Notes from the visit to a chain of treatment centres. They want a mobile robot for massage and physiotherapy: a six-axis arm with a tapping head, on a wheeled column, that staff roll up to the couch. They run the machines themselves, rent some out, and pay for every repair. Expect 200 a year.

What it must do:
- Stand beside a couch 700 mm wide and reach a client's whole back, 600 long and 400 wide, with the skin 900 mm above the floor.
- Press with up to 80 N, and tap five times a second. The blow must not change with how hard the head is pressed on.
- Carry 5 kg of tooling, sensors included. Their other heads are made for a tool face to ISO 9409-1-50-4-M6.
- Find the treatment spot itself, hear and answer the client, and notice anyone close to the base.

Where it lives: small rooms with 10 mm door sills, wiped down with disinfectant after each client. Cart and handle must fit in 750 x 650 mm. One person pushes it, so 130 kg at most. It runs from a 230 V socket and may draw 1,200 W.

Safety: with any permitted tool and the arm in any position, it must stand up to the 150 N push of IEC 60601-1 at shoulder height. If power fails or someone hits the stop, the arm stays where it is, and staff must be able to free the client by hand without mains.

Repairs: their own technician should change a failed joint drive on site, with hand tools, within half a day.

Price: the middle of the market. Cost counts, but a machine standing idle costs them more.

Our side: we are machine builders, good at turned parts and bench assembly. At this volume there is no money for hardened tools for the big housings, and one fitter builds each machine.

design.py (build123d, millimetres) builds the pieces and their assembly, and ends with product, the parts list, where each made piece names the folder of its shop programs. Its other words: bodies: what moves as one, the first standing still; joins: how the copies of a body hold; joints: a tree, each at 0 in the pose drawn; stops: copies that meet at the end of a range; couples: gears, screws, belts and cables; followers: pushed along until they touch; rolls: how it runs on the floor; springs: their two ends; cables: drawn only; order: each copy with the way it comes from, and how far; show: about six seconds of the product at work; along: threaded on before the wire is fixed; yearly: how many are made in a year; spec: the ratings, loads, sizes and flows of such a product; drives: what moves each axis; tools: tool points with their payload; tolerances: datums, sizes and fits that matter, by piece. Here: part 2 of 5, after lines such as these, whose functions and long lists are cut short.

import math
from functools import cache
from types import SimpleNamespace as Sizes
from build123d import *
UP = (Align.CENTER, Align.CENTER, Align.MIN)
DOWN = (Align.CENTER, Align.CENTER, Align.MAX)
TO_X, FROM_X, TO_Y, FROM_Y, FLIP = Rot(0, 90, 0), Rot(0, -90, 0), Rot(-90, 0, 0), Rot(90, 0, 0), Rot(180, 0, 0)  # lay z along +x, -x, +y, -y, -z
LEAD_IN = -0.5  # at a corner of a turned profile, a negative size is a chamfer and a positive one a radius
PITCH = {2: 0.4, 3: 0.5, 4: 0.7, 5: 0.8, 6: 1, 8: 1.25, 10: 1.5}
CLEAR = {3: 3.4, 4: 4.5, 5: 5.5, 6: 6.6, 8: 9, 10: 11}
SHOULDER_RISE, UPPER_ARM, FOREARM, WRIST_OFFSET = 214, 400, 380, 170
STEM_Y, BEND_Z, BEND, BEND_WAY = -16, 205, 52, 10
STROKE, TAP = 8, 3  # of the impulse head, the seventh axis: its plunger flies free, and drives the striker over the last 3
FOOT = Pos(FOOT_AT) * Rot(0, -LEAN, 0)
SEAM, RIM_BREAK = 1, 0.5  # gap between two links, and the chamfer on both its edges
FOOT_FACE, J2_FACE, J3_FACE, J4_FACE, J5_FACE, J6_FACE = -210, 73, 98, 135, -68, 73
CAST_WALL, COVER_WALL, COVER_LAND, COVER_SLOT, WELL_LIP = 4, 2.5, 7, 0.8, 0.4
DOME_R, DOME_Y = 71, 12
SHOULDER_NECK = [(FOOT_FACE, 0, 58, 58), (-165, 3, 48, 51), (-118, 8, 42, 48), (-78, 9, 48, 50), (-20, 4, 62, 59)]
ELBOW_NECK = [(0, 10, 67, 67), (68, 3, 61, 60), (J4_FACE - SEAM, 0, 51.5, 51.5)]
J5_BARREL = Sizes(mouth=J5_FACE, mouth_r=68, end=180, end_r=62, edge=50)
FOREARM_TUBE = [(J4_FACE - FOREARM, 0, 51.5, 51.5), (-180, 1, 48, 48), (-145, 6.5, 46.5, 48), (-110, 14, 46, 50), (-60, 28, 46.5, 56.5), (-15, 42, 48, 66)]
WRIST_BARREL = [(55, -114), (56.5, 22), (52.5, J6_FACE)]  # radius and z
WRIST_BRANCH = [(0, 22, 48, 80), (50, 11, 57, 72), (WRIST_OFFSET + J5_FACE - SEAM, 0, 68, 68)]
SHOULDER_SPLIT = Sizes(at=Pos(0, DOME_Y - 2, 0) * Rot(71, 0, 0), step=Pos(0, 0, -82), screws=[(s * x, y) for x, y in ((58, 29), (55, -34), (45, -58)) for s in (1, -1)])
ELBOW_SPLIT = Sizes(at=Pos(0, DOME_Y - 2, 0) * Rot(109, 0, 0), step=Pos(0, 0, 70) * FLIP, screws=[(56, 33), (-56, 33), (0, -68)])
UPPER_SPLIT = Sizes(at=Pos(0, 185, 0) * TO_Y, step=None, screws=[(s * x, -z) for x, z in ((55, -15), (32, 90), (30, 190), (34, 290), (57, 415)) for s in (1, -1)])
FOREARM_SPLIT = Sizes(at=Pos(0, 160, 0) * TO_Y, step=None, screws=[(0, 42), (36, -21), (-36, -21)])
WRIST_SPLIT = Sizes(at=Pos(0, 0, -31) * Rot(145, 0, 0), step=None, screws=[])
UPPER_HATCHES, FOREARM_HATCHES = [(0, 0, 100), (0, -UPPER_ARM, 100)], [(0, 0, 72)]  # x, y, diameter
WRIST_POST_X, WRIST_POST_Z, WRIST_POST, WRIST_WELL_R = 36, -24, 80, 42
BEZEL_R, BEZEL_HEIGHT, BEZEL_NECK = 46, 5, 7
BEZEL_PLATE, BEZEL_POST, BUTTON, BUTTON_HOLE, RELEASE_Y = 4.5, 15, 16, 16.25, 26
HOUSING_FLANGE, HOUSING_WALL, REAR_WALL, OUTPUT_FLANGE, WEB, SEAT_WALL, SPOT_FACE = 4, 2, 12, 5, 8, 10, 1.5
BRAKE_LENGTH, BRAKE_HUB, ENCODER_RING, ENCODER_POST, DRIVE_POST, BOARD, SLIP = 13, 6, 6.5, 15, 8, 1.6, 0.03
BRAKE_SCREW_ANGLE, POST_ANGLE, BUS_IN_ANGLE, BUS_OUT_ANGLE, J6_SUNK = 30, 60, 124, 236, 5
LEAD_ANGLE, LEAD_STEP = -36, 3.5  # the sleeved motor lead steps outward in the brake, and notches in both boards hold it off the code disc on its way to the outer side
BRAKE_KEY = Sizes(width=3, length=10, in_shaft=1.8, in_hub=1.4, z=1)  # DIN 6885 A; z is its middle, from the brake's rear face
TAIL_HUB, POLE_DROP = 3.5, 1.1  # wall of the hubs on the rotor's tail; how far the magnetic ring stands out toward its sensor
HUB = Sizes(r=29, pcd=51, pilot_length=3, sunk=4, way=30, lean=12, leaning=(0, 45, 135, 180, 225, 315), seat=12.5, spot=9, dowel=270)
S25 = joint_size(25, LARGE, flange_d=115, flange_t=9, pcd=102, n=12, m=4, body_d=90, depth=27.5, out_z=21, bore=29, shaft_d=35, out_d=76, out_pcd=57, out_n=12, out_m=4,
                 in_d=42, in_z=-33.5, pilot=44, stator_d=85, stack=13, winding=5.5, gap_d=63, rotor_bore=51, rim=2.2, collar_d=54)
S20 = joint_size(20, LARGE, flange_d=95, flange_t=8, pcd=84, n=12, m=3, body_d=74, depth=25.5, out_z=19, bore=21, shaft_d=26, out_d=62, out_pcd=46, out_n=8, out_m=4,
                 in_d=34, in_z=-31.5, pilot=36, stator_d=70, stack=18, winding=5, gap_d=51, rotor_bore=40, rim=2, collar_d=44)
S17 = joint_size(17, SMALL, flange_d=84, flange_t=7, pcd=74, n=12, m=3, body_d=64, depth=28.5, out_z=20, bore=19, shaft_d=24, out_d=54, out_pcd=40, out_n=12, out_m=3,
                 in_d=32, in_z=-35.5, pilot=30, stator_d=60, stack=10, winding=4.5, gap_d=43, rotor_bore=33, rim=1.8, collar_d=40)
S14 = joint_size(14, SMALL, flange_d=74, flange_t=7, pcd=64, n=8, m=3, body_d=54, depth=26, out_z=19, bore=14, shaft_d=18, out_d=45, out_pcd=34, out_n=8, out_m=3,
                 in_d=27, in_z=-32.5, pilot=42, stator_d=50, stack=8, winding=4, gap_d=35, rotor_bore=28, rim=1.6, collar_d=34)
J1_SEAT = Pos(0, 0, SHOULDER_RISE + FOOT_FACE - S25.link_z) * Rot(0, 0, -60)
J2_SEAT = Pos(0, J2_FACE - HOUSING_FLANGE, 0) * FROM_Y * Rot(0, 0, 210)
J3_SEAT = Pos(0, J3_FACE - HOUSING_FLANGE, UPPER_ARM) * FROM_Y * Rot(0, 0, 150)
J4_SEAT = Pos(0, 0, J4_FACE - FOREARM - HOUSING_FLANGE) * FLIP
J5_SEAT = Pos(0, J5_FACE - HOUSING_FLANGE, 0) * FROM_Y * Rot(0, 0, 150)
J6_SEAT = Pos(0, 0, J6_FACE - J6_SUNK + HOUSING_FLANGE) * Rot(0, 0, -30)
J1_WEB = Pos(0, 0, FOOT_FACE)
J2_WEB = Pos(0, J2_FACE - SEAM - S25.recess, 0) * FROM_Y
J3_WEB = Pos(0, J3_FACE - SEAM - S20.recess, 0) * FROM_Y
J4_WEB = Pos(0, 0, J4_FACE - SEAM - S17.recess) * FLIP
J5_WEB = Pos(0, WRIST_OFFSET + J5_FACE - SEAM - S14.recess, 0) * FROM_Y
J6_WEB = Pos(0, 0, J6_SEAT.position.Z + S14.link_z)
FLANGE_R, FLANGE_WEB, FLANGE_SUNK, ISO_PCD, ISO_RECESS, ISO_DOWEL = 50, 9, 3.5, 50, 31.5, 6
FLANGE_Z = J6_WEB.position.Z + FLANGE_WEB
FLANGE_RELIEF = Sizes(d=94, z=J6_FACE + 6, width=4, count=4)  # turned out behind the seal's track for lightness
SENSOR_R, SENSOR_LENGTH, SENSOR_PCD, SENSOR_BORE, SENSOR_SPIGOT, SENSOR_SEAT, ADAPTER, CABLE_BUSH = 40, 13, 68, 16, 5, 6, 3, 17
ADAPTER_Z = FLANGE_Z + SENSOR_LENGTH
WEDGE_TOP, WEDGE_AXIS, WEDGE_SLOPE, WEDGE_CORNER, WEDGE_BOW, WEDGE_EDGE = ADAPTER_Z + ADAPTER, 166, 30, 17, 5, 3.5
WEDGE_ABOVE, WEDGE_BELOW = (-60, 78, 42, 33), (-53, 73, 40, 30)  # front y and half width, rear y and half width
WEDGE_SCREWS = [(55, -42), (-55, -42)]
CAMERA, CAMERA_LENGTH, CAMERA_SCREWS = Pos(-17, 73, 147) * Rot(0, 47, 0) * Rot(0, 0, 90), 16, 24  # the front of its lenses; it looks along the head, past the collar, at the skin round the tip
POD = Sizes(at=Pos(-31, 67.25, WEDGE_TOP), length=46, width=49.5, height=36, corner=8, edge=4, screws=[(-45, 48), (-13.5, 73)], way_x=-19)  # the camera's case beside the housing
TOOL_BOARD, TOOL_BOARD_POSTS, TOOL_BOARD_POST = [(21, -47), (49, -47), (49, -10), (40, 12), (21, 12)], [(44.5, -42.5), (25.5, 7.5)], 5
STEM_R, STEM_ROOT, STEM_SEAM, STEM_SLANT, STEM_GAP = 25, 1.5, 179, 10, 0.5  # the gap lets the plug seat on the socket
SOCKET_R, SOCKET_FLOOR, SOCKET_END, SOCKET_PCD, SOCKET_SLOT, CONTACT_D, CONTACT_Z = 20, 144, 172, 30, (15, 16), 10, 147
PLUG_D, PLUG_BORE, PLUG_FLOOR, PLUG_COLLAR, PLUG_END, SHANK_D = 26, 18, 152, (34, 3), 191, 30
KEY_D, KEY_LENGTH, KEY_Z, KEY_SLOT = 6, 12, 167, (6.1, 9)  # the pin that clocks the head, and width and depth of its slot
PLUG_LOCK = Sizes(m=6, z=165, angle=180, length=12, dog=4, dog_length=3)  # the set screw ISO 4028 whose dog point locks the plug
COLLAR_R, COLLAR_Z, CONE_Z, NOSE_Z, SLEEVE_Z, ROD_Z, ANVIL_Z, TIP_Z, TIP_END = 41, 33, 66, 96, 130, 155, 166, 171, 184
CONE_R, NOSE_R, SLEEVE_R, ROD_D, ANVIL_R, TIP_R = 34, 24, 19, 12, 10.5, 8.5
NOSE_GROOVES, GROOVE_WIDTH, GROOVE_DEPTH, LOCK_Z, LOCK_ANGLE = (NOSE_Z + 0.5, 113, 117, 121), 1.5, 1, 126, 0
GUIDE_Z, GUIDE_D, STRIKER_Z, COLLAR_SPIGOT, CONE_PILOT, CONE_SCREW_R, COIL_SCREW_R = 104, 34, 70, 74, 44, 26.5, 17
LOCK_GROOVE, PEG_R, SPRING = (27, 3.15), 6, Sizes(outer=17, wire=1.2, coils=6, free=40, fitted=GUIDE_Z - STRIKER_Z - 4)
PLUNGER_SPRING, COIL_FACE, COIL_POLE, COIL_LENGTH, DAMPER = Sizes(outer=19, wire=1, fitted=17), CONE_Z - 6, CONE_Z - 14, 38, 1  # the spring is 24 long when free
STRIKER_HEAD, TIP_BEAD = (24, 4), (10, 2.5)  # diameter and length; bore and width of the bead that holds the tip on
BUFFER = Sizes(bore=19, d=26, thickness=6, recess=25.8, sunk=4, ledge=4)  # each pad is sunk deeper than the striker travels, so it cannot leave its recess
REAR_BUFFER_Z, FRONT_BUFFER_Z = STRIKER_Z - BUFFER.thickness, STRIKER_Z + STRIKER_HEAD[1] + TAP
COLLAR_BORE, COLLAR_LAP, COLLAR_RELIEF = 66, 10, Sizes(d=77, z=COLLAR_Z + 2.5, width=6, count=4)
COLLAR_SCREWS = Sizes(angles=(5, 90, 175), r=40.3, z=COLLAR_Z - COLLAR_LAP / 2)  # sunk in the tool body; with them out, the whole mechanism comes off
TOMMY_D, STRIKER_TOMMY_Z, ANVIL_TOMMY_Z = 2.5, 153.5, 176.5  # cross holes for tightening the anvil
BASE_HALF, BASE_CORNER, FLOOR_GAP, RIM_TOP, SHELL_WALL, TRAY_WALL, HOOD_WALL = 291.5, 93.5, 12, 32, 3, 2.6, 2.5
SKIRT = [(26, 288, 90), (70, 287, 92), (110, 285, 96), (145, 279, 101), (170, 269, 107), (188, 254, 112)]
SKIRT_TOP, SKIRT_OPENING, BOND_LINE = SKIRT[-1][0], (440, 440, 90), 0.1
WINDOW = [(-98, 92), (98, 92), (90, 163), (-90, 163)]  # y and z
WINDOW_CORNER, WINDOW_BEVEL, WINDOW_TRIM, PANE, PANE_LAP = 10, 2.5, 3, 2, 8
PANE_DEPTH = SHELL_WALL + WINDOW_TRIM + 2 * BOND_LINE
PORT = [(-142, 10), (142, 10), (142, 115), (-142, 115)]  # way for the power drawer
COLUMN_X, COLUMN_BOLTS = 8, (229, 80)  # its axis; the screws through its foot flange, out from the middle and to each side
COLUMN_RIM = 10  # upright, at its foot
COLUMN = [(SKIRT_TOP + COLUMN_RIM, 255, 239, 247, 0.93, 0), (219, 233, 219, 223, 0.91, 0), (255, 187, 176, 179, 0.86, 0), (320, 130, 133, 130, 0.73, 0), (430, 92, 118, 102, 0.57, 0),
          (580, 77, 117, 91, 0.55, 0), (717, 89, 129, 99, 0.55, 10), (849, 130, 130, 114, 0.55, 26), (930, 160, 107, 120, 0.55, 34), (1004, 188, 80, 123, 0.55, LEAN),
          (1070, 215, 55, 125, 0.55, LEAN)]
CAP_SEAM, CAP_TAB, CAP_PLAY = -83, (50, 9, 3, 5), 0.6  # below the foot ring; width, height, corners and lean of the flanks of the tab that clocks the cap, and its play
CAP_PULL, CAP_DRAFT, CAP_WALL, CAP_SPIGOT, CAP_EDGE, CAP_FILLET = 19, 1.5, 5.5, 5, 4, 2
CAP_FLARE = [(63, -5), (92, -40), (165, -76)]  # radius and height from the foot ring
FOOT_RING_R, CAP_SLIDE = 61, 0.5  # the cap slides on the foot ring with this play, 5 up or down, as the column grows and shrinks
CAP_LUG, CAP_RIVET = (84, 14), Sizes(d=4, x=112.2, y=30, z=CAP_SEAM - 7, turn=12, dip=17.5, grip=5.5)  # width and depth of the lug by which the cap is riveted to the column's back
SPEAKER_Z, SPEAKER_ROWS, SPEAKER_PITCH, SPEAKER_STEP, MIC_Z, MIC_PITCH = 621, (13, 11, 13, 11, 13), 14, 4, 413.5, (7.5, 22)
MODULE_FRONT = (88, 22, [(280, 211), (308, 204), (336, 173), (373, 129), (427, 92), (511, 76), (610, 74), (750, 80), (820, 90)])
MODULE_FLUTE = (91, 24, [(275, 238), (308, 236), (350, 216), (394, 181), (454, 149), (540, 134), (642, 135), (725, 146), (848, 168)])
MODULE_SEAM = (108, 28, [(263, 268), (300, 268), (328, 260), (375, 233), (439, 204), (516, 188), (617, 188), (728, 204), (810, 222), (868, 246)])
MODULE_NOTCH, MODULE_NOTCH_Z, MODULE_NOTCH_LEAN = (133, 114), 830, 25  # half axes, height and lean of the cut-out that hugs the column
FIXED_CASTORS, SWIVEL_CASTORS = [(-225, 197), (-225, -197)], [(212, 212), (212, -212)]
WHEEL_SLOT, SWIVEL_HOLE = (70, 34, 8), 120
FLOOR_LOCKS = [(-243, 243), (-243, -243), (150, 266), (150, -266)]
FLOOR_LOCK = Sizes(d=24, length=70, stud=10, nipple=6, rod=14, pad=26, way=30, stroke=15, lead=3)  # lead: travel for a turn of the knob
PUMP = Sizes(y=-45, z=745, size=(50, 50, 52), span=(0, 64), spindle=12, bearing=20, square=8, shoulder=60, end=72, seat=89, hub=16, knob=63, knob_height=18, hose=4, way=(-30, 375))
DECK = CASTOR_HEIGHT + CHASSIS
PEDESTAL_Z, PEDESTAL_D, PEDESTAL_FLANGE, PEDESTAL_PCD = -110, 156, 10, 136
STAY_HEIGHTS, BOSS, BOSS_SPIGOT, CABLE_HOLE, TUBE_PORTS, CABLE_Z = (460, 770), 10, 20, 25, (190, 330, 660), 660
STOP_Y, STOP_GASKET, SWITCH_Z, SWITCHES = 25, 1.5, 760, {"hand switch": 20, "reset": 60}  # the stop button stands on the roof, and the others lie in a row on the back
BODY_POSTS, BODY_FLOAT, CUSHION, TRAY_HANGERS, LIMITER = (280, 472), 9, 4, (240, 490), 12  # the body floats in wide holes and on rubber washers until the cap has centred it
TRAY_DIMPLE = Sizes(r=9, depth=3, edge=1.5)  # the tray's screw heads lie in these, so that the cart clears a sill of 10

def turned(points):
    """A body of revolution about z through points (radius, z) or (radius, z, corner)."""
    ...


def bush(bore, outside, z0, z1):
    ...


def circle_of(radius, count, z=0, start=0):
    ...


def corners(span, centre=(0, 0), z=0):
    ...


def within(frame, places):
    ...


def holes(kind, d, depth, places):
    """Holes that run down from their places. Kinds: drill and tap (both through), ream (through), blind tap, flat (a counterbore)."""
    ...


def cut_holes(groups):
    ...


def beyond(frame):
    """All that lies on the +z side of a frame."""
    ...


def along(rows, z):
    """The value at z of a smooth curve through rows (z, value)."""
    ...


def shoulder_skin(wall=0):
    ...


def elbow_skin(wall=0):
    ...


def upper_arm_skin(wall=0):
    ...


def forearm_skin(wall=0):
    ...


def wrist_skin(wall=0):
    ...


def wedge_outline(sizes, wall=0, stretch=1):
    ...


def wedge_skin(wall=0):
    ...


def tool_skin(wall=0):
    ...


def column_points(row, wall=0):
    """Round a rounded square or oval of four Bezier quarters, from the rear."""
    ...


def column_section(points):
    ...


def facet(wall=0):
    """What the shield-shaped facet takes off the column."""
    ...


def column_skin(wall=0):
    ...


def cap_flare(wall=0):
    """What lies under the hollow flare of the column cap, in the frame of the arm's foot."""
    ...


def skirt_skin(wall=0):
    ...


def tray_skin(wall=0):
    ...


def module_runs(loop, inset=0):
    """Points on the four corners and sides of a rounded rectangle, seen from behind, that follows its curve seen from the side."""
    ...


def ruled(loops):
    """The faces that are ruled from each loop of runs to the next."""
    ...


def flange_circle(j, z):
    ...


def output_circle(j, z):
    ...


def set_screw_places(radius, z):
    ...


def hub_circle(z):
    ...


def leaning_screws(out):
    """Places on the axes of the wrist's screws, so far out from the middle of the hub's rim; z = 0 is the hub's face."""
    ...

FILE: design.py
def make_wave_spring(rear):
    """Bought: 3 high when free, 1.5 as fitted."""
    return bush(rear.bearing[1] - 6, rear.bearing[1] - 1, 0, 1.5)


def make_brake(rear):
    """Bought: coil, springs, armature and back plate; z = 0 is its rear face."""
    bore, disc = rear.bearing[0] / 2 + 4, rear.lead_r - 3
    with BuildPart() as brake:
        add(turned([(bore, 0), (rear.brake_d / 2, 0), (rear.brake_d / 2, BRAKE_LENGTH), (bore, BRAKE_LENGTH), (bore, 11.2), (disc, 11.2), (disc, 8.8), (bore, 8.8)]))
        with Locations(Rot(0, 0, LEAD_ANGLE) * Pos(rear.lead_r - rear.lead_hole / 2, 0)):  # way for the motor lead
            Box(20, 5, BRAKE_LENGTH, align=(Align.MIN, Align.CENTER, Align.MIN), mode=Mode.SUBTRACT)
        cut_holes([holes("drill", CLEAR[3], BRAKE_LENGTH, circle_of(rear.post_r, 3, BRAKE_LENGTH, BRAKE_SCREW_ANGLE)), holes("tap", 3, 8, circle_of(rear.post_r, 3, 8, POST_ANGLE))])
    return brake.part


def make_brake_disc(rear):
    """Bought: the key drives its hub, and the set screws only keep its place along the shaft."""
    bore, disc = rear.bearing[0] / 2, rear.lead_r - 3.3
    with BuildPart() as hub:
        add(turned([(bore, -BRAKE_HUB), (bore + TAIL_HUB, -BRAKE_HUB), (bore + TAIL_HUB, 9), (disc, 9), (disc, 11), (bore, 11, LEAD_IN)]))
        with Locations((bore, 0, 0)):
            Box(2 * BRAKE_KEY.in_hub, BRAKE_KEY.width + 0.02, 2 * BRAKE_LENGTH, mode=Mode.SUBTRACT)
        cut_holes([holes("tap", 3, 4, set_screw_places(bore + TAIL_HUB, -BRAKE_HUB / 2))])
    return hub.part


def code_screws(rear, out=TAIL_HUB):
    return set_screw_places(rear.bearing[0] / 2 + out, ENCODER_RING - 1.8)


def make_motor_encoder_ring(rear):
    """Bought: a reflective code disc on a hub. It has no magnet that the output's sensor would feel."""
    tail, well = rear.bearing[0] / 2, rear.pole_ring / 2 + 0.5
    with BuildPart() as ring:
        add(turned([(well, 0.5), (rear.code_r + 2, 0.5), (rear.code_r + 2, 2), (tail + TAIL_HUB, 2), (tail + TAIL_HUB, ENCODER_RING), (tail, ENCODER_RING, -0.3), (tail, 3), (tail - 1, 3),
                    (tail - 1, 1.5), (well, 1.5)]))
        cut_holes([holes("tap", 2, 4, code_screws(rear))])
    return ring.part


def make_output_encoder_ring(rear):
    """Bought: two tracks of fine poles on a steel back, whose field ends within 2 mm."""
    bore, rim = rear.inner[0] / 2 + 0.005, rear.pole_ring / 2
    return turned([(bore, -POLE_DROP), (rim, -POLE_DROP), (rim, 2 - POLE_DROP), (bore + 1, 2 - POLE_DROP), (bore + 1, 3), (bore, 3)])


def make_lip_seal(j):
    """Bought: it is bonded on the cartridge, and the next link bends its lip back by a tenth of its height."""
    r, lip = j.flange_d / 2 + 0.025, j.recess_d / 2 + 0.45
    return turned([(r, 0), (r + 2, 0), (r + 2, 1), (lip, 3), (lip, 4), (r + 1.5, 2.2), (r + 1.5, 4), (r, 4)])


# ======== Links: hollow sand castings, machined at their joints and covers


def seat_holes(j, seat):
    return [holes("tap", j.m, SEAT_WALL, within(seat, flange_circle(j, -HOUSING_FLANGE)))]


def web_holes(j, web):
    if j.hub:
        return [holes("ream", 3, WEB + SPOT_FACE, [web * j.dowel * FLIP])]
    return [holes("drill", CLEAR[j.out_m], WEB, within(web * FLIP, output_circle(j, 0))), holes("ream", 3, WEB, [web * j.dowel * FLIP])]


def seat_bore(j, seat, sunk=0):
    """The H7 bore that takes a cartridge."""
    r, face = j.seat_d / 2, -HOUSING_FLANGE
    mouth = [(j.recess_d / 2, face), (j.recess_d / 2, face + sunk), (0, face + sunk)] if sunk else [(0, face)]
    return seat * turned([(0, face - SEAT_WALL - 1), (r, face - SEAT_WALL - 1), (r, face - 0.5), (r + 0.5, face), *mouth])


def web_bore(j, web, recessed=True):
    """The recess round a reducer, the H7 pilot of its output flange, and the spot face under the screw heads or, behind a hub, the way for the cables."""
    r, wide, top = j.pilot / 2, j.recess_d / 2, WEB + SPOT_FACE + 1
    mouth = [(0, -j.recess), (wide + 0.5, -j.recess), (wide, 0.5 - j.recess), (wide, 0)] if recessed else [(0, 0)]
    step, behind_d = (HUB.pilot_length + 0.5, HUB.way) if j.hub else (WEB, j.spot_d)
    return web * turned([*mouth, (r + 0.5, 0), (r, 0.5), (r, step), (behind_d / 2, step), (behind_d / 2, top), (0, top)])


def rim_break(face, r):
    """What the chamfer takes off the rim of a joint's face, whose z points out of the link."""
    return face * turned([(r - RIM_BREAK - 1, 1), (r + 1, 1), (r + 1, -RIM_BREAK - 1)])


def seat_face(seat, sunk=0):
    return seat * Pos(0, 0, sunk - HOUSING_FLANGE)


def web_face(web, recess=0):
    return web * Pos(0, 0, -recess) * FLIP


def seat_wall(seat):
    return seat * bush(0, 170, -HOUSING_FLANGE - SEAT_WALL, 10)


def web_wall(j, web, across):
    """The cup of metal round a recess, with the link's end wall."""
    return web * turned([(0, -j.recess - 5), (85, -j.recess - 5), (85, 6 - j.recess), (across / 2, 6 - j.recess, 3), (across / 2, WEB + SPOT_FACE), (0, WEB + SPOT_FACE)])


def cover_side(split):
    return beyond(split.at) & beyond(split.step) if split.step else beyond(split.at)


def cover_holes(split, kind):
    return [holes(kind, 3, COVER_LAND, [split.at * Pos(x, y) for x, y in split.screws])]


def cover_bosses(split):
    return [split.at * Pos(x, y) * turned([(0, -14), (5.5, -14, 3), (5.5, 8), (0, 8)]) for x, y in split.screws]


def cover_land(split, hatches):
    """A flat wall under a cover, with cored hatches."""
    with BuildPart() as land:
        with BuildSketch(Plane(split.at).offset(-COVER_LAND)):
            Rectangle(200, 1100)
            for x, y, d in hatches:
                with Locations((x, y)):
                    Circle(d / 2, mode=Mode.SUBTRACT)
        extrude(amount=100)
    return land.part


def cored(skin, metal, wall=CAST_WALL):
    """The room that a link's sand core leaves."""
    with BuildPart() as room:
        add(skin(wall))
        for part in metal:
            add(part, mode=Mode.SUBTRACT)
    return room.part


def shoulder_room():
    return cored(shoulder_skin, [J1_WEB * bush(0, 130, -1, WEB + SPOT_FACE), web_wall(S25, J2_WEB, 2 * DOME_R - 4), cover_bosses(SHOULDER_SPLIT)])


def shoulder_holes():
    return web_holes(S25, J1_WEB) + web_holes(S25, J2_WEB) + cover_holes(SHOULDER_SPLIT, "blind tap")


def make_shoulder():
    with BuildPart() as link:
        add(shoulder_skin())
        add(cover_side(SHOULDER_SPLIT), mode=Mode.SUBTRACT)
        add(shoulder_room(), mode=Mode.SUBTRACT)
        add([web_bore(S25, J1_WEB, recessed=False), web_bore(S25, J2_WEB)], mode=Mode.SUBTRACT)
        add([rim_break(web_face(J1_WEB), SHOULDER_NECK[0][2]), rim_break(web_face(J2_WEB, S25.recess), DOME_R)], mode=Mode.SUBTRACT)
        cut_holes(shoulder_holes())
    return link.part


def upper_arm_room():
    return cored(upper_arm_skin, [seat_wall(J2_SEAT), seat_wall(J3_SEAT), cover_land(UPPER_SPLIT, UPPER_HATCHES)])


def upper_arm_holes():
    return seat_holes(S25, J2_SEAT) + seat_holes(S20, J3_SEAT) + cover_holes(UPPER_SPLIT, "tap")


def make_upper_arm():
    with BuildPart() as link:
        add(upper_arm_skin())
        add(cover_side(UPPER_SPLIT), mode=Mode.SUBTRACT)
        add(upper_arm_room(), mode=Mode.SUBTRACT)
        add([seat_bore(S25, J2_SEAT), seat_bore(S20, J3_SEAT)], mode=Mode.SUBTRACT)
        add([rim_break(seat_face(seat), DOME_R) for seat in (J2_SEAT, J3_SEAT)], mode=Mode.SUBTRACT)
        cut_holes(upper_arm_holes())
    return link.part


def elbow_room():
    return cored(elbow_skin, [web_wall(S20, J3_WEB, S20.recess_d + 2 * CAST_WALL), beyond(J4_WEB * Pos(0, 0, WEB + SPOT_FACE) * FLIP), cover_bosses(ELBOW_SPLIT)])


def elbow_holes():
    return web_holes(S20, J3_WEB) + web_holes(S17, J4_WEB) + cover_holes(ELBOW_SPLIT, "blind tap")


def make_elbow():
    with BuildPart() as link:
        add(elbow_skin())
        add(cover_side(ELBOW_SPLIT), mode=Mode.SUBTRACT)
        add(elbow_room(), mode=Mode.SUBTRACT)
        add([web_bore(S20, J3_WEB), web_bore(S17, J4_WEB)], mode=Mode.SUBTRACT)
        add([rim_break(web_face(J3_WEB, S20.recess), DOME_R), rim_break(web_face(J4_WEB, S17.recess), ELBOW_NECK[-1][2])], mode=Mode.SUBTRACT)
        cut_holes(elbow_holes())
    return link.part


def forearm_room():
    return cored(forearm_skin, [seat_wall(J4_SEAT), seat_wall(J5_SEAT), cover_land(FOREARM_SPLIT, FOREARM_HATCHES) & FOREARM_SPLIT.at * bush(0, 150, -20, 50)], CAST_WALL + 0.5)


def forearm_holes():
    return seat_holes(S17, J4_SEAT) + seat_holes(S14, J5_SEAT) + cover_holes(FOREARM_SPLIT, "tap")


def make_forearm():
    with BuildPart() as link:
        add(forearm_skin())
        add(cover_side(FOREARM_SPLIT), mode=Mode.SUBTRACT)
        add(forearm_room(), mode=Mode.SUBTRACT)
        add([seat_bore(S17, J4_SEAT), seat_bore(S14, J5_SEAT)], mode=Mode.SUBTRACT)
        add([rim_break(seat_face(J4_SEAT), FOREARM_TUBE[0][2]), rim_break(seat_face(J5_SEAT), J5_BARREL.mouth_r)], mode=Mode.SUBTRACT)
        cut_holes(forearm_holes())
    return link.part


def wrist_posts(z):
    return [Pos(s * WRIST_POST_X, 0, z) * FLIP for s in (1, -1)]


def wrist_room():
    with BuildPart() as lugs:  # they carry the posts of the cover
        with BuildSketch(Plane.XY.offset(WRIST_POST_Z)), GridLocations(2 * WRIST_POST_X + 24, 1, 2, 1):
            SlotCenterToCenter(24, 10)
        extrude(amount=8)
    return cored(wrist_skin, [web_wall(S14, J5_WEB, S14.recess_d + 2 * CAST_WALL), J6_SEAT * bush(0, 104, -HOUSING_FLANGE - SEAT_WALL, 10), lugs.part])


def leaning_holes():
    return [holes("flat", HUB.spot, 2.5, within(J5_WEB, leaning_screws(HUB.seat + 2.5))), holes("drill", CLEAR[S14.out_m], HUB.seat - 3, [J5_WEB * p * FLIP for p in leaning_screws(3)])]


def wrist_holes():
    return web_holes(S14, J5_WEB) + seat_holes(S14, J6_SEAT) + leaning_holes() + [holes("tap", 4, 8, wrist_posts(WRIST_POST_Z))]


def make_wrist():
    with BuildPart() as link:
        add(wrist_skin())
        add(cover_side(WRIST_SPLIT), mode=Mode.SUBTRACT)
        add(wrist_room(), mode=Mode.SUBTRACT)
        add([web_bore(S14, J5_WEB), seat_bore(S14, J6_SEAT, J6_SUNK)], mode=Mode.SUBTRACT)
        add([rim_break(web_face(J5_WEB, S14.recess), WRIST_BRANCH[-1][2]), rim_break(seat_face(J6_SEAT, J6_SUNK), WRIST_BARREL[-1][0])], mode=Mode.SUBTRACT)
        cut_holes(wrist_holes())
    return link.part


# ======== Moulded covers. Each is its outside less its inside, in the frame of its parting, or the wrist's in that of its link.


def cover_wells(split):
    return [Pos(x, y) * Rot(0, 0, 180 if x > 0 else 0) for x, y in split.screws]


def cover_outside(skin, split):
    slot = COVER_SLOT if split is UPPER_SPLIT else 0
    with BuildPart() as outside:
        add(split.at.inverse() * (skin() & cover_side(split)))
        with Locations(*cover_wells(split)):  # drafted wells for the screws
            add(turned([(0, 0), (CLEAR[3] / 2, 0), (CLEAR[3] / 2, COVER_WALL), (3 + slot / 2, COVER_WALL), (3.8 + slot / 2, 70), (0, 70)]), mode=Mode.SUBTRACT)
        if slot:  # the middle pair of screws places the long cover, and slots at the others take up its shrinkage
            with BuildSketch(), Locations(*split.screws[:4], *split.screws[-4:]):
                SlotCenterToCenter(slot, CLEAR[3], rotation=90)
            extrude(amount=COVER_WALL, mode=Mode.SUBTRACT)
        if split is SHOULDER_SPLIT:  # its wells leave the dome so steeply that their lips are rounded
            fillet(outside.faces().filter_by(GeomType.CONE).edges().filter_by(GeomType.BSPLINE), WELL_LIP)
    return outside.part


def cover_inside(skin, split):
    with BuildPart() as inside:
        add(split.at.inverse() * (skin(COVER_WALL) & cover_side(split)))
        with Locations(*cover_wells(split)):
            Cone(4.8, 5.6, 70, align=UP, mode=Mode.SUBTRACT)
    return inside.part


def make_link_cover(skin, split):
    with BuildPart() as cover:
        add(cover_outside(skin, split))
        add(cover_inside(skin, split), mode=Mode.SUBTRACT)
    return cover.part


def wrist_cover_side(wall):
    floor, top = WRIST_POST_Z - WRIST_POST - COVER_WALL + wall, WRIST_BARREL[0][1]
    with BuildPart() as side:
        add(wrist_skin(wall) & cover_side(WRIST_SPLIT))
        if not wall:  # neck under the bezel
            add(turned([(0, top + 1), (BEZEL_R + 0.2, top + 1), (BEZEL_R, top - BEZEL_NECK), (0, top - BEZEL_NECK)]))
        add(turned([(0, floor), (WRIST_WELL_R + wall, floor), (WRIST_WELL_R + wall + 0.2, floor - BEZEL_POST), (0, floor - BEZEL_POST)]), mode=Mode.SUBTRACT)  # well under the bezel
        if not wall:
            cut_holes([holes("drill", CLEAR[4], COVER_WALL, wrist_posts(floor))])
            with BuildSketch(Plane((0, -RELEASE_Y / 2, floor))):  # way for both buttons
                SlotCenterToCenter(RELEASE_Y, BUTTON + 6, rotation=90)
            extrude(amount=COVER_WALL, mode=Mode.SUBTRACT)
    return side.part


def make_wrist_cover():
    with BuildPart() as cover:
        add(wrist_cover_side(0))
        add(wrist_cover_side(COVER_WALL), mode=Mode.SUBTRACT)
    return cover.part


def bezel_profile():
    """z = 0 is the top of the wrist cover, and +z points away from it."""
    spigot, under = WRIST_WELL_R - 0.2, BEZEL_HEIGHT - BEZEL_PLATE
    return [(spigot - 1.5, -3), (spigot, -3, LEAD_IN), (spigot, 0), (BEZEL_R, 0), (BEZEL_R, BEZEL_HEIGHT, 2), (BUTTON_HOLE / 2, BEZEL_HEIGHT), (BUTTON_HOLE / 2, under), (spigot - 1.5, under)]


def bezel_screws():
    return corners((2 * WRIST_POST_X, 0), z=BEZEL_HEIGHT)


def bezel_holes():  # for the brake release
    return [holes("drill", BUTTON_HOLE, BEZEL_PLATE, [Pos(0, RELEASE_Y, BEZEL_HEIGHT)])]


def make_wrist_bezel():
    with BuildPart() as bezel:
        add(turned(bezel_profile()))
        with Locations(*bezel_screws()):
            CounterSinkHole(CLEAR[4] / 2, 4.5, BEZEL_PLATE, 90)
        cut_holes(bezel_holes())
    return bezel.part


# ======== Foot of the arm, in its frame


def pedestal_profile():
    top, neck = J1_SEAT.position.Z - HOUSING_FLANGE, PEDESTAL_Z + PEDESTAL_FLANGE
    seat, eased = S25.seat_d / 2, top - 3 * SEAT_WALL
    return [(seat + 0.5, PEDESTAL_Z), (PEDESTAL_D / 2, PEDESTAL_Z, LEAD_IN), (PEDESTAL_D / 2, neck, LEAD_IN), (S25.flange_d / 2, neck, 2), (S25.flange_d / 2, top, LEAD_IN), (seat, top, LEAD_IN),
            (seat, eased), (seat + 0.5, eased - 1)]

def pedestal_holes():
    neck = PEDESTAL_Z + PEDESTAL_FLANGE
    return [holes("blind tap", S25.m, 9, flange_circle(S25, J1_SEAT.position.Z - HOUSING_FLANGE)),
            holes("drill", CLEAR[8], PEDESTAL_FLANGE, [p * FLIP for p in circle_of(PEDESTAL_PCD / 2, 4, PEDESTAL_Z, 45)]),
            holes("ream", 6, neck - PEDESTAL_Z, [p * FLIP for p in circle_of(PEDESTAL_PCD / 2, 2, PEDESTAL_Z, 90)])]


def make_pedestal():
    with BuildPart() as pedestal:
        add(turned(pedestal_profile()))
        cut_holes(pedestal_holes())
    return pedestal.part


def foot_ring_profile():
    """It is clamped on the flange of J1's reducer, and the column cap slides on its outside."""
    seat = J1_SEAT.position.Z + S25.flange_t
    return [(S25.body_d / 2 + 0.1, seat, LEAD_IN), (FOOT_RING_R, seat, -1), (FOOT_RING_R, 0, LEAD_IN), (55.5, 0), (55.5, seat + 5), (S25.body_d / 2 + 0.1, seat + 5)]


def foot_ring_holes():
    return [holes("drill", CLEAR[S25.m], 5, flange_circle(S25, J1_SEAT.position.Z + S25.flange_t + 5))]


def make_foot_ring():
    with BuildPart() as ring:
        add(turned(foot_ring_profile()))
        cut_holes(foot_ring_holes())
    return ring.part


def make_foot_seal():
    """Bought: the shoulder squeezes the felt by 1.5."""
    top = SHOULDER_RISE + FOOT_FACE + 1.5
    return turned([(55.5, 0), (60.5, 0), (60.5, top, 2), (55.5, top)])


# ======== Flange, camera housing and quick coupling, in the frame of J6


def flange_ring_profile():
    """The centring recess is clear down to the hub, 6 deep."""
    mouth, web = J6_FACE + SEAM, J6_WEB.position.Z
    step = web + HUB.pilot_length + 0.2
    return [(S14.recess_d / 2, mouth, LEAD_IN), (FLANGE_R, mouth, LEAD_IN), (FLANGE_R, FLANGE_Z, LEAD_IN), (ISO_RECESS / 2, FLANGE_Z, LEAD_IN), (ISO_RECESS / 2, step), (S14.pilot / 2, step),
            (S14.pilot / 2, web, -0.3), (S14.recess_d / 2, web)]


def relief(r):
    return bush(0, r.d, r.z, r.z + r.count * r.width)


def flange_ring_holes():
    return [holes("drill", CLEAR[3], FLANGE_WEB, hub_circle(FLANGE_Z)), holes("flat", 6, FLANGE_SUNK, hub_circle(FLANGE_Z)), holes("tap", 6, FLANGE_WEB, circle_of(ISO_PCD / 2, 4, FLANGE_Z, 45)),
            holes("ream", ISO_DOWEL, FLANGE_WEB, [Pos(0, ISO_PCD / 2, FLANGE_Z)]), holes("ream", 3, FLANGE_WEB, [Pos(0, 0, FLANGE_Z) * S14.dowel])]


def make_flange_ring():
    with BuildPart() as ring:
        add(turned(flange_ring_profile()))
        add(relief(FLANGE_RELIEF), mode=Mode.SUBTRACT)
        cut_holes(flange_ring_holes())
    return ring.part


def make_force_sensor():
    with BuildPart() as sensor:
        bore, spigot, end = SENSOR_BORE / 2, (ISO_RECESS - SLIP) / 2, FLANGE_Z - SENSOR_SPIGOT
        add(turned([(bore, end, 1), (spigot, end, LEAD_IN), (spigot, FLANGE_Z), (SENSOR_R, FLANGE_Z, LEAD_IN), (SENSOR_R, ADAPTER_Z, LEAD_IN), (bore, ADAPTER_Z)]))
        bolts = circle_of(ISO_PCD / 2, 4, ADAPTER_Z, 45)
        cut_holes([holes("drill", CLEAR[6], SENSOR_LENGTH, bolts), holes("flat", 10.5, SENSOR_LENGTH - SENSOR_SEAT, bolts), holes("tap", 4, 9, circle_of(SENSOR_PCD / 2, 4, ADAPTER_Z, 45)),
                   holes("ream", ISO_DOWEL, 7, [Pos(0, ISO_PCD / 2, FLANGE_Z) * FLIP])])
    return sensor.part


def socket_screws(z, y=STEM_Y):
    return within(Pos(0, y, 0), circle_of(SOCKET_PCD / 2, 3, z, 30))


def camera_screws(out=0):
    """On the seats of the camera's flange, pointing away from them."""
    return [CAMERA * p * FLIP for p in corners((CAMERA_SCREWS, 0), z=3 - CAMERA_LENGTH - out)]


def pod_screws(z):
    return [Pos(x, y, z) * FLIP for x, y in POD.screws]


def tool_board_posts(z):
    return [Pos(x, y, z) for x, y in TOOL_BOARD_POSTS]


def adapter_holes():
    return [holes("drill", CLEAR[4], ADAPTER, circle_of(SENSOR_PCD / 2, 4, WEDGE_TOP, 45)), holes("drill", CLEAR[3], ADAPTER, [Pos(x, y, WEDGE_TOP) for x, y in WEDGE_SCREWS + POD.screws]),
            holes("drill", CABLE_BUSH, ADAPTER, [Pos(0, 0, WEDGE_TOP)]), holes("tap", 3, ADAPTER, tool_board_posts(WEDGE_TOP))]


def make_adapter_plate():
    with BuildPart() as plate:
        extrude(Pos(0, 0, ADAPTER_Z) * wedge_outline(WEDGE_ABOVE), amount=ADAPTER, dir=(0, 0, 1))
        with BuildSketch(Plane(POD.at)), Locations((0, -POD.width / 2)):  # ear under the camera
            RectangleRounded(POD.length, 2 * POD.width, POD.corner)
        extrude(amount=-ADAPTER)
        cut_holes(adapter_holes())
        with Locations(*[p * FLIP for p in socket_screws(ADAPTER_Z)]):
            CounterSinkHole(CLEAR[4] / 2, 4.5, counter_sink_angle=90)
    return plate.part


def coax_way():
    """An arch for the camera's cable, under the walls of housing and pod."""
    with BuildPart() as way:
        with BuildSketch(Plane.XZ.offset(-WEDGE_ABOVE[2])) as arch, Locations((POD.way_x, WEDGE_TOP)):
            Trapezoid(5, 4.5, 85, align=(Align.CENTER, Align.MIN))
            fillet(arch.vertices().group_by(Axis.Y)[-1], 1.5)
        extrude(amount=2 * COVER_WALL, both=True)
    return way.part


def camera_housing_side(wall):
    with BuildPart() as side:
        add(wedge_skin(wall))
        if wall:  # bosses for two inserts
            with Locations(*WEDGE_SCREWS):
                add(turned([(2, WEDGE_TOP), (3.8, WEDGE_TOP), (4.2, WEDGE_TOP + 25), (0, WEDGE_TOP + 25), (0, WEDGE_TOP + 17), (1.8, WEDGE_TOP + 17), (2, WEDGE_TOP + 6)]), mode=Mode.SUBTRACT)
            add(coax_way() & wedge_skin())
    return side.part


def camera_housing_holes():  # for the coupling screw
    return [holes("drill", PLUG_LOCK.m + 1, 2 * COVER_WALL, [Pos(0, STEM_Y, 0) * plug_lock_place(STEM_R + 1)])]


def make_camera_housing():
    with BuildPart() as housing:
        add(camera_housing_side(0))
        add(camera_housing_side(COVER_WALL), mode=Mode.SUBTRACT)
        cut_holes(camera_housing_holes())
    return housing.part


def pod_skin(wall=0):
    with BuildPart() as skin:
        with BuildSketch(Plane(POD.at)):
            RectangleRounded(POD.length - 2 * wall, POD.width - 2 * wall, POD.corner - wall)
        extrude(amount=POD.height - wall)
        split(bisect_by=Plane(CAMERA).offset(-wall), keep=Keep.BOTTOM)
        fillet([e for e in skin.edges() if e.bounding_box().min.Z > WEDGE_TOP + 1], POD.edge - wall)
    return skin.part


def make_camera_pod():
    with BuildPart() as pod:
        add(pod_skin())
        add([pod_skin(COVER_WALL), coax_way()], mode=Mode.SUBTRACT)
        with BuildSketch(Plane(CAMERA).offset(-COVER_WALL + 0.5)):  # seats of the camera's flange
            Rectangle(CAMERA_SCREWS + 10, 9)
            Rectangle(17.4, 9, mode=Mode.SUBTRACT)
        extrude(amount=COVER_WALL + 2.5 - CAMERA_LENGTH)
        with Locations(*pod_screws(WEDGE_TOP)):
            Cylinder(4.2, 8, align=DOWN)
        with BuildSketch(Plane(CAMERA)):  # window
            SlotOverall(17, 8)
        extrude(amount=-COVER_WALL, mode=Mode.SUBTRACT)
        cut_holes([holes("flat", 4, 8, camera_screws() + pod_screws(WEDGE_TOP))])
    return pod.part


def make_depth_camera():
    with BuildPart() as camera:
        Box(CAMERA_SCREWS + 8, 12, 3, align=UP)
        Box(17, 12, 12, align=UP)
        with GridLocations(9, 1, 2, 1):  # lens and projector
            Cylinder(3.5, CAMERA_LENGTH, align=UP)
        cut_holes([holes("drill", CLEAR[3], 3, corners((CAMERA_SCREWS, 0), z=3))])
    return camera.part


def make_tool_board():
    with BuildPart() as board:
        with BuildSketch():
            Polygon(*TOOL_BOARD, align=None)
            with Locations(*TOOL_BOARD_POSTS):
                Circle(1.6, mode=Mode.SUBTRACT)
        extrude(amount=BOARD)
    return board.part


def socket_profile():
    return [(CONTACT_D / 2, WEDGE_TOP), (SOCKET_R, WEDGE_TOP, LEAD_IN), (SOCKET_R, SOCKET_END, LEAD_IN), (PLUG_D / 2, SOCKET_END, -1), (PLUG_D / 2, SOCKET_FLOOR), (CONTACT_D / 2, SOCKET_FLOOR)]


def plug_lock_place(radius):
    return Rot(0, 0, PLUG_LOCK.angle) * Pos(radius, 0, PLUG_LOCK.z) * TO_X


def socket_holes():
    return [holes("blind tap", 4, 9, [p * FLIP for p in socket_screws(WEDGE_TOP, 0)]), holes("tap", PLUG_LOCK.m, SOCKET_R - PLUG_D / 2 + 0.5, [plug_lock_place(SOCKET_R)])]


def make_coupling_socket():
    with BuildPart() as socket:
        add(turned(socket_profile()))
        with BuildSketch(Plane((0, SOCKET_R, WEDGE_TOP))):  # way for the cables
            SlotCenterToCenter(2 * SOCKET_R, SOCKET_SLOT[0], rotation=90)
        extrude(amount=SOCKET_SLOT[1], mode=Mode.SUBTRACT)
        with Locations((0, -SOCKET_R, SOCKET_END)):
            Box(KEY_SLOT[0], SOCKET_R, KEY_SLOT[1], align=DOWN, mode=Mode.SUBTRACT)
        cut_holes(socket_holes())
    return socket.part


def plug_profile():
    """Its collar seats on the socket, and takes the pressing force and the recoil."""
    r, shank, (collar, thick) = PLUG_D / 2 - 0.025, SHANK_D / 2 - 0.1, PLUG_COLLAR
    return [(CONTACT_D / 2, CONTACT_Z), (r, CONTACT_Z, -1), (r, SOCKET_END), (collar / 2, SOCKET_END), (collar / 2, SOCKET_END + thick, LEAD_IN), (shank, SOCKET_END + thick), (shank, PLUG_END, LEAD_IN),
            (shank - 2, PLUG_END, LEAD_IN), (shank - 2, SOCKET_END + thick), (PLUG_BORE / 2, SOCKET_END), (PLUG_BORE / 2, PLUG_FLOOR), (CONTACT_D / 2, PLUG_FLOOR)]


def key_place(radius):
    return Pos(0, -radius, KEY_Z) * FROM_Y


def plug_holes():
    wall = (PLUG_D - PLUG_BORE) / 2 + 1
    return [holes("ream", KEY_D, wall, [key_place(PLUG_D / 2)]), holes("drill", PLUG_LOCK.dog + 0.2, wall, [plug_lock_place(PLUG_D / 2)])]


def make_coupling_plug():
    with BuildPart() as plug:
        add(turned(plug_profile()))
        cut_holes(plug_holes())
    return plug.part


def make_coupling_screw():
    """Bought: z = 0 is its top. The dog enters the plug, and the shoulder behind it clamps."""
    s = PLUG_LOCK
    with BuildPart() as screw:
        add(make_screw(s.m, s.length - s.dog_length, "set"))
        add(Pos(0, 0, -s.length) * make_dowel(s.dog, s.dog_length + 1))
    return screw.part


# ======== Impulse head


def collar_screws(radius=COLLAR_SCREWS.r):
    return [Rot(0, 0, angle) * Pos(radius, 0, COLLAR_SCREWS.z) * TO_X for angle in COLLAR_SCREWS.angles]


def make_tool_body():
    """In the frame of the bend."""
    with BuildPart() as body:
        add(tool_skin())
        add(tool_skin(4) & beyond(Pos(0, 0, PLUG_END - BEND_Z + 2)), mode=Mode.SUBTRACT)
        add(turned([(0, -50), (SHANK_D / 2, -50), (SHANK_D / 2, PLUG_END - BEND_Z), (8, PLUG_END - BEND_Z), (8, -10), (0, -10)]), mode=Mode.SUBTRACT)
        add(Rot(0, BEND, 0) * bush(0, COLLAR_SPIGOT + 0.2, COLLAR_Z - COLLAR_LAP - 0.5, COLLAR_Z + 1), mode=Mode.SUBTRACT)
        with Locations(*within(Rot(0, BEND, 0), collar_screws())):
            CounterSinkHole(1.6, 3.36, 6, 90)
    return body.part


def collar_profile():
    end, face, floor = COLLAR_Z - COLLAR_LAP, REAR_BUFFER_Z + BUFFER.sunk, REAR_BUFFER_Z
    return [(COLLAR_BORE / 2, end), (COLLAR_SPIGOT / 2, end, LEAD_IN), (COLLAR_SPIGOT / 2, COLLAR_Z), (COLLAR_R, COLLAR_Z, LEAD_IN), (COLLAR_R, COIL_FACE), (CONE_R + 1, CONE_Z),
            ((CONE_PILOT - SLIP) / 2, CONE_Z), ((CONE_PILOT - SLIP) / 2, face, LEAD_IN), (BUFFER.recess / 2, face, LEAD_IN), (BUFFER.recess / 2, floor), (5, floor), (5, COIL_FACE), (COLLAR_BORE / 2, COIL_FACE)]


def collar_holes():
    return [holes("drill", CLEAR[3], 8, circle_of(COIL_SCREW_R, 3, CONE_Z + 2, 60)), holes("drill", CLEAR[3], 6, circle_of(CONE_SCREW_R, 3, CONE_Z)),
            holes("tap", 3, (COLLAR_SPIGOT - COLLAR_BORE) / 2 + 0.5, collar_screws(COLLAR_SPIGOT / 2))]


def make_collar():
    with BuildPart() as collar:
        add(turned(collar_profile()))
        add(relief(COLLAR_RELIEF), mode=Mode.SUBTRACT)
        cut_holes(collar_holes())
    return collar.part


def nose_profile():
    """Inside, a recess in a ledge holds the buffer that ends the striker's travel."""
    floor = FRONT_BUFFER_Z + BUFFER.thickness
    mouth, top = floor - BUFFER.sunk, floor + BUFFER.ledge
    return [(CONE_PILOT / 2, CONE_Z, LEAD_IN), (CONE_R, CONE_Z), (CONE_R, CONE_Z + 1), (NOSE_R, NOSE_Z), (NOSE_R, SLEEVE_Z, -1), (GUIDE_D / 2, SLEEVE_Z, LEAD_IN), (GUIDE_D / 2, top),
            (BUFFER.bore / 2, top, LEAD_IN), (BUFFER.bore / 2, floor, -0.3), (BUFFER.recess / 2, floor), (BUFFER.recess / 2, mouth, LEAD_IN), (CONE_PILOT / 2, mouth)]


def lock_screw_place():
    return Rot(0, 0, LOCK_ANGLE) * Pos(NOSE_R, 0, LOCK_Z) * TO_X


def nose_holes():
    return [holes("blind tap", 3, 7, [p * FLIP for p in circle_of(CONE_SCREW_R, 3, CONE_Z)]), holes("tap", 3, NOSE_R - GUIDE_D / 2 + 0.5, [lock_screw_place()])]


def make_nose_cone():
    with BuildPart() as nose:
        add(turned(nose_profile()))
        add([bush(2 * (NOSE_R - GROOVE_DEPTH), 2 * NOSE_R + 2, z, z + GROOVE_WIDTH) for z in NOSE_GROOVES], mode=Mode.SUBTRACT)
        cut_holes(nose_holes())
    return nose.part


def sleeve_profile():
    guide = GUIDE_D / 2 - 0.05
    return [(ROD_D / 2, GUIDE_Z, LEAD_IN), (guide, GUIDE_Z, -1), (guide, SLEEVE_Z), (SLEEVE_R, SLEEVE_Z), (SLEEVE_R, ROD_Z, 4), (ROD_D / 2, ROD_Z, LEAD_IN)]


def make_sleeve():
    with BuildPart() as sleeve:
        add(turned(sleeve_profile()))
        add(bush(LOCK_GROOVE[0], GUIDE_D, LOCK_Z - LOCK_GROOVE[1] / 2, LOCK_Z + LOCK_GROOVE[1] / 2), mode=Mode.SUBTRACT)  # the lock screw enters here
    return sleeve.part


def striker_profile():
    rod, (head, length) = ROD_D / 2 - 0.05, STRIKER_HEAD
    return [(0, STRIKER_Z), (head / 2, STRIKER_Z, LEAD_IN), (head / 2, STRIKER_Z + length, LEAD_IN), (rod, STRIKER_Z + length, 0.8), (rod, ANVIL_Z, LEAD_IN), (0, ANVIL_Z)]


def tommy_hole(across, z):
    return holes("drill", TOMMY_D, across, [Pos(0, across / 2, z) * TO_Y])


def striker_holes():
    """The cross hole clears the sleeve when the striker is pulled out."""
    return [holes("blind tap", 6, 12, [Pos(0, 0, ANVIL_Z)]), tommy_hole(ROD_D, STRIKER_TOMMY_Z)]


def make_striker():
    with BuildPart() as striker:
        add(turned(striker_profile()))
        cut_holes(striker_holes())
    return striker.part


def anvil_profile():
    return [(0, ANVIL_Z - 10), (3, ANVIL_Z - 10, -0.7), (3, ANVIL_Z), (ANVIL_R, ANVIL_Z, LEAD_IN), (ANVIL_R, TIP_Z, LEAD_IN), (PEG_R, TIP_Z), (PEG_R, TIP_END - 4, 1), (0, TIP_END - 4)]


def thread_relief(m, shoulder):
    """The groove that ends a stud, which points along -z."""
    return bush(m - 1.6 * PITCH[m], m + 1, shoulder - 2 * PITCH[m], shoulder)


def anvil_holes():
    return [tommy_hole(2 * PEG_R, ANVIL_TOMMY_Z)]


def make_anvil():
    with BuildPart() as anvil:
        add(turned(anvil_profile()))
        add([thread_relief(6, ANVIL_Z), bush(TIP_BEAD[0], 2 * PEG_R + 1, TIP_Z, TIP_Z + TIP_BEAD[1])], mode=Mode.SUBTRACT)
        cut_holes(anvil_holes())
    return anvil.part


def tip_side(inside):
    if inside:
        bead, top = TIP_BEAD[0] / 2 + 0.2, TIP_Z + TIP_BEAD[1]
        return turned([(0, TIP_Z), (PEG_R, TIP_Z), (bead, top - 1), (bead, top), (PEG_R - 0.1, top), (PEG_R - 0.1, TIP_END - 4, 1), (0, TIP_END - 4)])
    return turned([(0, TIP_Z), (TIP_R + 0.3, TIP_Z), (TIP_R, TIP_END, 4), (0, TIP_END)])


def make_tip():
    with BuildPart() as tip:
        add(tip_side(False))
        add(tip_side(True), mode=Mode.SUBTRACT)
    return tip.part


def make_impulse_coil():
    face, back = COIL_FACE, COIL_FACE - COIL_LENGTH
    with BuildPart() as coil:
        add(turned([(8.1, back), (21, back, -1), (21, face), (4.1, face), (4.1, COIL_POLE), (8.1, COIL_POLE)]))
        cut_holes([holes("tap", 3, 6, circle_of(COIL_SCREW_R, 3, face, 60))])
    return coil.part


def coil_socket():
    return Pos(-16, 0, COIL_FACE - COIL_LENGTH) * FLIP


def make_impulse_plunger():
    """Bought: its hardened hammer rests on the coil's face, and its spring bears on the flange."""
    nose, hammer, flange = COIL_POLE - DAMPER - STROKE, STRIKER_Z + TAP - STROKE, COIL_FACE - COIL_LENGTH - PLUNGER_SPRING.fitted
    return turned([(6.5, flange - 1), (10, flange - 1), (10, flange), (8, flange), (8, nose), (4, nose), (4, COIL_FACE), (4.8, COIL_FACE), (4.8, hammer, LEAD_IN), (0, hammer), (0, nose - 24), (6.5, nose - 24)])


def make_spring(s):
    return bush(s.outer - 2 * s.wire, s.outer, 0, s.fitted)


# ======== Covers of the cart, in the product's frame


def tray_holes():
    return [holes("drill", CLEAR[5], TRAY_WALL, corners(TRAY_HANGERS, z=FLOOR_GAP + TRAY_DIMPLE.depth + TRAY_WALL))]


def make_tray():
    with BuildPart() as tray:
        add(tray_skin())
        add(tray_skin(TRAY_WALL), mode=Mode.SUBTRACT)
        with BuildSketch():  # ways for the wheels and pads
            with Locations(*FIXED_CASTORS):
                RectangleRounded(*WHEEL_SLOT)
            with Locations(*SWIVEL_CASTORS):
                Circle(SWIVEL_HOLE / 2)
            with Locations(*FLOOR_LOCKS):
                Circle(FLOOR_LOCK.way / 2)
        extrude(amount=RIM_TOP, mode=Mode.SUBTRACT)
        cut_holes(tray_holes())
    return tray.part


def rounded_opening(points, inset=0):
    with BuildSketch() as opening:
        Polygon(*points, align=None)
        fillet(opening.vertices(), WINDOW_CORNER)
        if inset:
            offset(amount=-inset)
    return opening.sketch


def window_runs(out, deep):
    """Points round the window, so far outside its outline and so deep under the skirt's face."""
    face = [row[:2] for row in SKIRT]

    def at(edge, t):
        p = edge @ t + (edge % t).cross(Vector(0, 0, 1)) * out
        return Vector(deep - along(face, (edge @ t).Y), p.X, p.Y)

    return [[at(edge, k / 12) for k in range(13)] for edge in rounded_opening(WINDOW).wire().order_edges()]


def make_skirt():
    bevel = [window_runs(*p) for p in ((WINDOW_BEVEL + 4, -4), (-1, WINDOW_BEVEL + 1), (-1, -4))]
    with BuildPart() as skirt:
        add(skirt_skin())
        add(skirt_skin(SHELL_WALL), mode=Mode.SUBTRACT)
        with BuildSketch(Plane.XY.offset(SKIRT_TOP)):
            RectangleRounded(*SKIRT_OPENING)
        extrude(amount=-10, mode=Mode.SUBTRACT)
        for outline, way in ((WINDOW, -1), (PORT, 1)):
            extrude(Plane.YZ * rounded_opening(outline), amount=BASE_HALF, dir=(way, 0, 0), mode=Mode.SUBTRACT)
        add(Solid(Shell(ruled(bevel + bevel[:1]))).fix(), mode=Mode.SUBTRACT)
        cut_holes([holes("drill", CLEAR[4], SHELL_WALL, column_bolts(SKIRT_TOP))])
    return skirt.part


def behind_window(depth, thickness):
    """A layer that follows the skirt, and laps its opening all round."""
    (half, low), (_, high) = WINDOW[1:3]
    with BuildPart() as layer:
        with Locations((-BASE_HALF, 0, low - PANE_LAP)):
            Box(120, 2 * (half + PANE_LAP), high - low + 2 * PANE_LAP, align=UP)
        add(skirt_skin(depth), mode=Mode.INTERSECT)
        add(skirt_skin(depth + thickness), mode=Mode.SUBTRACT)
    return layer.part


def make_window():
    return behind_window(PANE_DEPTH, PANE)


def make_window_trim():
    with BuildPart() as trim:
        add(behind_window(SHELL_WALL + BOND_LINE, WINDOW_TRIM))
        extrude(Plane.YZ * rounded_opening(WINDOW, WINDOW_TRIM), amount=BASE_HALF, dir=(-1, 0, 0), mode=Mode.SUBTRACT)
    return trim.part


def body_post_profile():
    return [(0, DECK + CUSHION), (10, DECK + CUSHION, LEAD_IN), (10, SKIRT_TOP - SHELL_WALL), (0, SKIRT_TOP - SHELL_WALL)]


def body_post_holes():
    return [holes("flat", 7, 14, [Pos(0, 0, DECK + CUSHION) * FLIP])]


def make_body_post():  # bonded under the skirt's ledge
    with BuildPart() as post:
        add(turned(body_post_profile()))
        cut_holes(body_post_holes())
    return post.part


def cap_side(play=0):
    """What lies above the column's seam, in the frame of the arm's foot."""
    width, height, corner, lean = CAP_TAB
    with BuildPart() as side:
        add(beyond(Pos(0, 0, CAP_SEAM)))
        with BuildSketch(Plane.YZ.offset(-90)) as tab, Locations((0, CAP_SEAM)):
            Trapezoid(width + 2 * play, height + play, 90 - lean, align=(Align.CENTER, Align.MIN))
            fillet(tab.vertices().group_by(Axis.Y)[-1], corner + play)
        extrude(amount=-90, mode=Mode.SUBTRACT)
    return side.part


def column_bolts(z):
    out, aside = COLUMN_BOLTS
    return [side * Pos(0, y) for side in circle_of(out, 4, z) for y in (aside, -aside)]


def column_holes():
    rays = [Pos(20, 0, SPEAKER_Z + SPEAKER_PITCH * (row - 2)) * Rot(0, 0, SPEAKER_STEP * (k - (count - 1) / 2)) for row, count in enumerate(SPEAKER_ROWS) for k in range(count)]
    across, up = MIC_PITCH
    return [holes("drill", 3, 16, [ray * Pos(-96, 0, 0) * FROM_X for ray in rays]),
            holes("drill", 4, 24, [Pos(-100, y, MIC_Z + z) * FROM_X for y, z in ((0, up), (across, 0), (-across, 0), (0, -up))]),
            holes("drill", CABLE_HOLE, 45, [Pos(150, 0, z) * TO_X for z in (*STAY_HEIGHTS, *TUBE_PORTS[1:])] + [Pos(150, *PUMP.way) * TO_X]),
            holes("drill", CLEAR[4], SHELL_WALL, [p * FLIP for p in column_bolts(SKIRT_TOP)]), *cap_holes(FOOT, 1)]


def column_rim(wall=0):
    """The upright rim at the column's foot. Inside, it is mitred to the flare above, and chamfered to the flange."""
    points = column_points(COLUMN[0])
    inward = [Vector(0, 0, 1).cross(column_section(points).edge().tangent_at(p)) for p in points]
    levels = [(1.5 * wall, wall - COLUMN_RIM), (wall, 1.5 * wall - COLUMN_RIM), (wall, -wall / 2)] if wall else [(0, -COLUMN_RIM)]
    with BuildPart() as body:
        sections = [[p + n * inset + Vector(0, 0, z) for p, n in zip(points, inward)] for inset, z in levels] + [column_points(COLUMN[0], wall)]
        loft([column_section(section) for section in sections], ruled=True)
    return body.part


@cache
def column_body(wall=0):
    with BuildPart() as body:
        add([column_skin(wall), column_rim(wall)])
    return body.part


def make_column():
    """One seamless moulding, with a flange turned inward at its foot."""
    with BuildPart() as column:
        add(column_body())
        add(FOOT * cap_side(), mode=Mode.SUBTRACT)
        add(column_body(SHELL_WALL), mode=Mode.SUBTRACT)
        with BuildSketch(Plane.XY.offset(SKIRT_TOP)):
            RectangleRounded(*SKIRT_OPENING)
        extrude(amount=SHELL_WALL, mode=Mode.SUBTRACT)
        cut_holes(column_holes())
    return column.part


def column_head(wall, low):
    """The column above a height in the frame of the arm's foot."""
    return FOOT.inverse() * column_skin(wall) & beyond(Pos(0, 0, low))


def cap_section(wall, z):
    return column_head(wall, z).faces().sort_by(Axis.Z)[0]


def cap_prism(wall, low, high, draft):
    """The column's section at the seam, drawn on along the way that the cap leaves its mould."""
    base = cap_section(wall, CAP_SEAM)
    lean, shrink = math.tan(math.radians(CAP_PULL)), math.tan(math.radians(draft)) / base.bounding_box().max.Y
    with BuildPart() as prism:
        loft([Pos(lean * z, 0, z) * base.scale(1 - shrink * z, base.center()) for z in (low, high)])
    return prism.part


def cap_outside():
    with BuildPart() as outside:
        add(cap_prism(0, -1, 90, CAP_DRAFT) & cap_flare())
        add(FOOT.inverse() * facet(), mode=Mode.SUBTRACT)
        fillet(outside.faces().filter_by(GeomType.TORUS).edges().filter_by(GeomType.BSPLINE), CAP_EDGE)
        add(cap_side(CAP_PLAY), mode=Mode.INTERSECT)
        add(cap_prism(SHELL_WALL + 0.5, -CAP_SPIGOT, 1, -8) & beyond(Pos(-50, 0, CAP_SEAM) * TO_X))  # spigot
        add(cap_prism(SHELL_WALL + 0.1, -CAP_LUG[1], 2, -0.5) & Solid.make_box(100, CAP_LUG[0], 100, Plane((50, -CAP_LUG[0] / 2, CAP_SEAM - 50))))
    return outside.part


def cap_inside():
    lip, hole = CAP_FLARE[0][1], FOOT_RING_R + CAP_SLIDE
    with BuildPart() as inside:
        add(cap_prism(CAP_WALL, -CAP_LUG[1] - 1.5, 90, CAP_DRAFT) & cap_flare(SHELL_WALL))
        add(FOOT.inverse() * facet(CAP_WALL - 0.5), mode=Mode.SUBTRACT)
        beside_facet = [e for e in inside.edges() if e.bounding_box().max.X < -100 and abs(e.center().Y) > 50]
        fillet([*inside.faces().filter_by(GeomType.TORUS).edges().filter_by(GeomType.BSPLINE), *beside_facet], CAP_FILLET)
        add(turned([(0, lip), (hole, lip), (hole + 6, lip - 15), (0, lip - 15)]))
    return inside.part


def cap_rivets():
    r = CAP_RIVET
    return [Pos(r.x, s * r.y, r.z) * Rot(0, 0, s * r.turn) * Rot(0, 90 + r.dip, 0) for s in (1, -1)]


def cap_holes(frame=Pos(), play=0.1):
    return [holes("drill", CAP_RIVET.d + play, CAP_RIVET.grip + 2, [frame * p * Pos(0, 0, 1) for p in cap_rivets()])]


def make_column_cap():
    """In the frame of the arm's foot."""
    with BuildPart() as cap:
        add(cap_outside())
        add(cap_inside(), mode=Mode.SUBTRACT)
        cut_holes(cap_holes())
    return cap.part

def module_loops(wall=0):
    return [module_runs(loop, wall * slant) for loop, slant in ((MODULE_FRONT, 1), (MODULE_FLUTE, 1.08), (MODULE_SEAM, 1.07))]


def stop_place(wall=0):
    """The stop button's place on the rear module's roof, STOP_Y to the side of its middle."""
    front, rear = [loop[1][1] for loop in module_loops(wall)[1:]]
    return Plane((front + rear) / 2 + Vector(0, STOP_Y), x_dir=rear - front, z_dir=(rear - front).cross(Vector(0, 1))).location


def rear_module_holes():
    return [holes("drill", 22.5, HOOD_WALL + 1, [stop_place() * Pos(0, 0, 0.5)])]


def make_rear_module():
    outer, inner = module_loops(), module_loops(HOOD_WALL)
    with BuildPart() as module:
        add(Solid(Shell(ruled(outer + inner[::-1] + outer[:1]))).fix())
        with BuildSketch(Plane((COLUMN_X, 0, MODULE_NOTCH_Z))):
            Ellipse(*MODULE_NOTCH)
        extrude(amount=60, both=True, dir=(math.tan(math.radians(MODULE_NOTCH_LEAN)), 0, 1), mode=Mode.SUBTRACT)
        cut_holes(rear_module_holes())
    return module.part
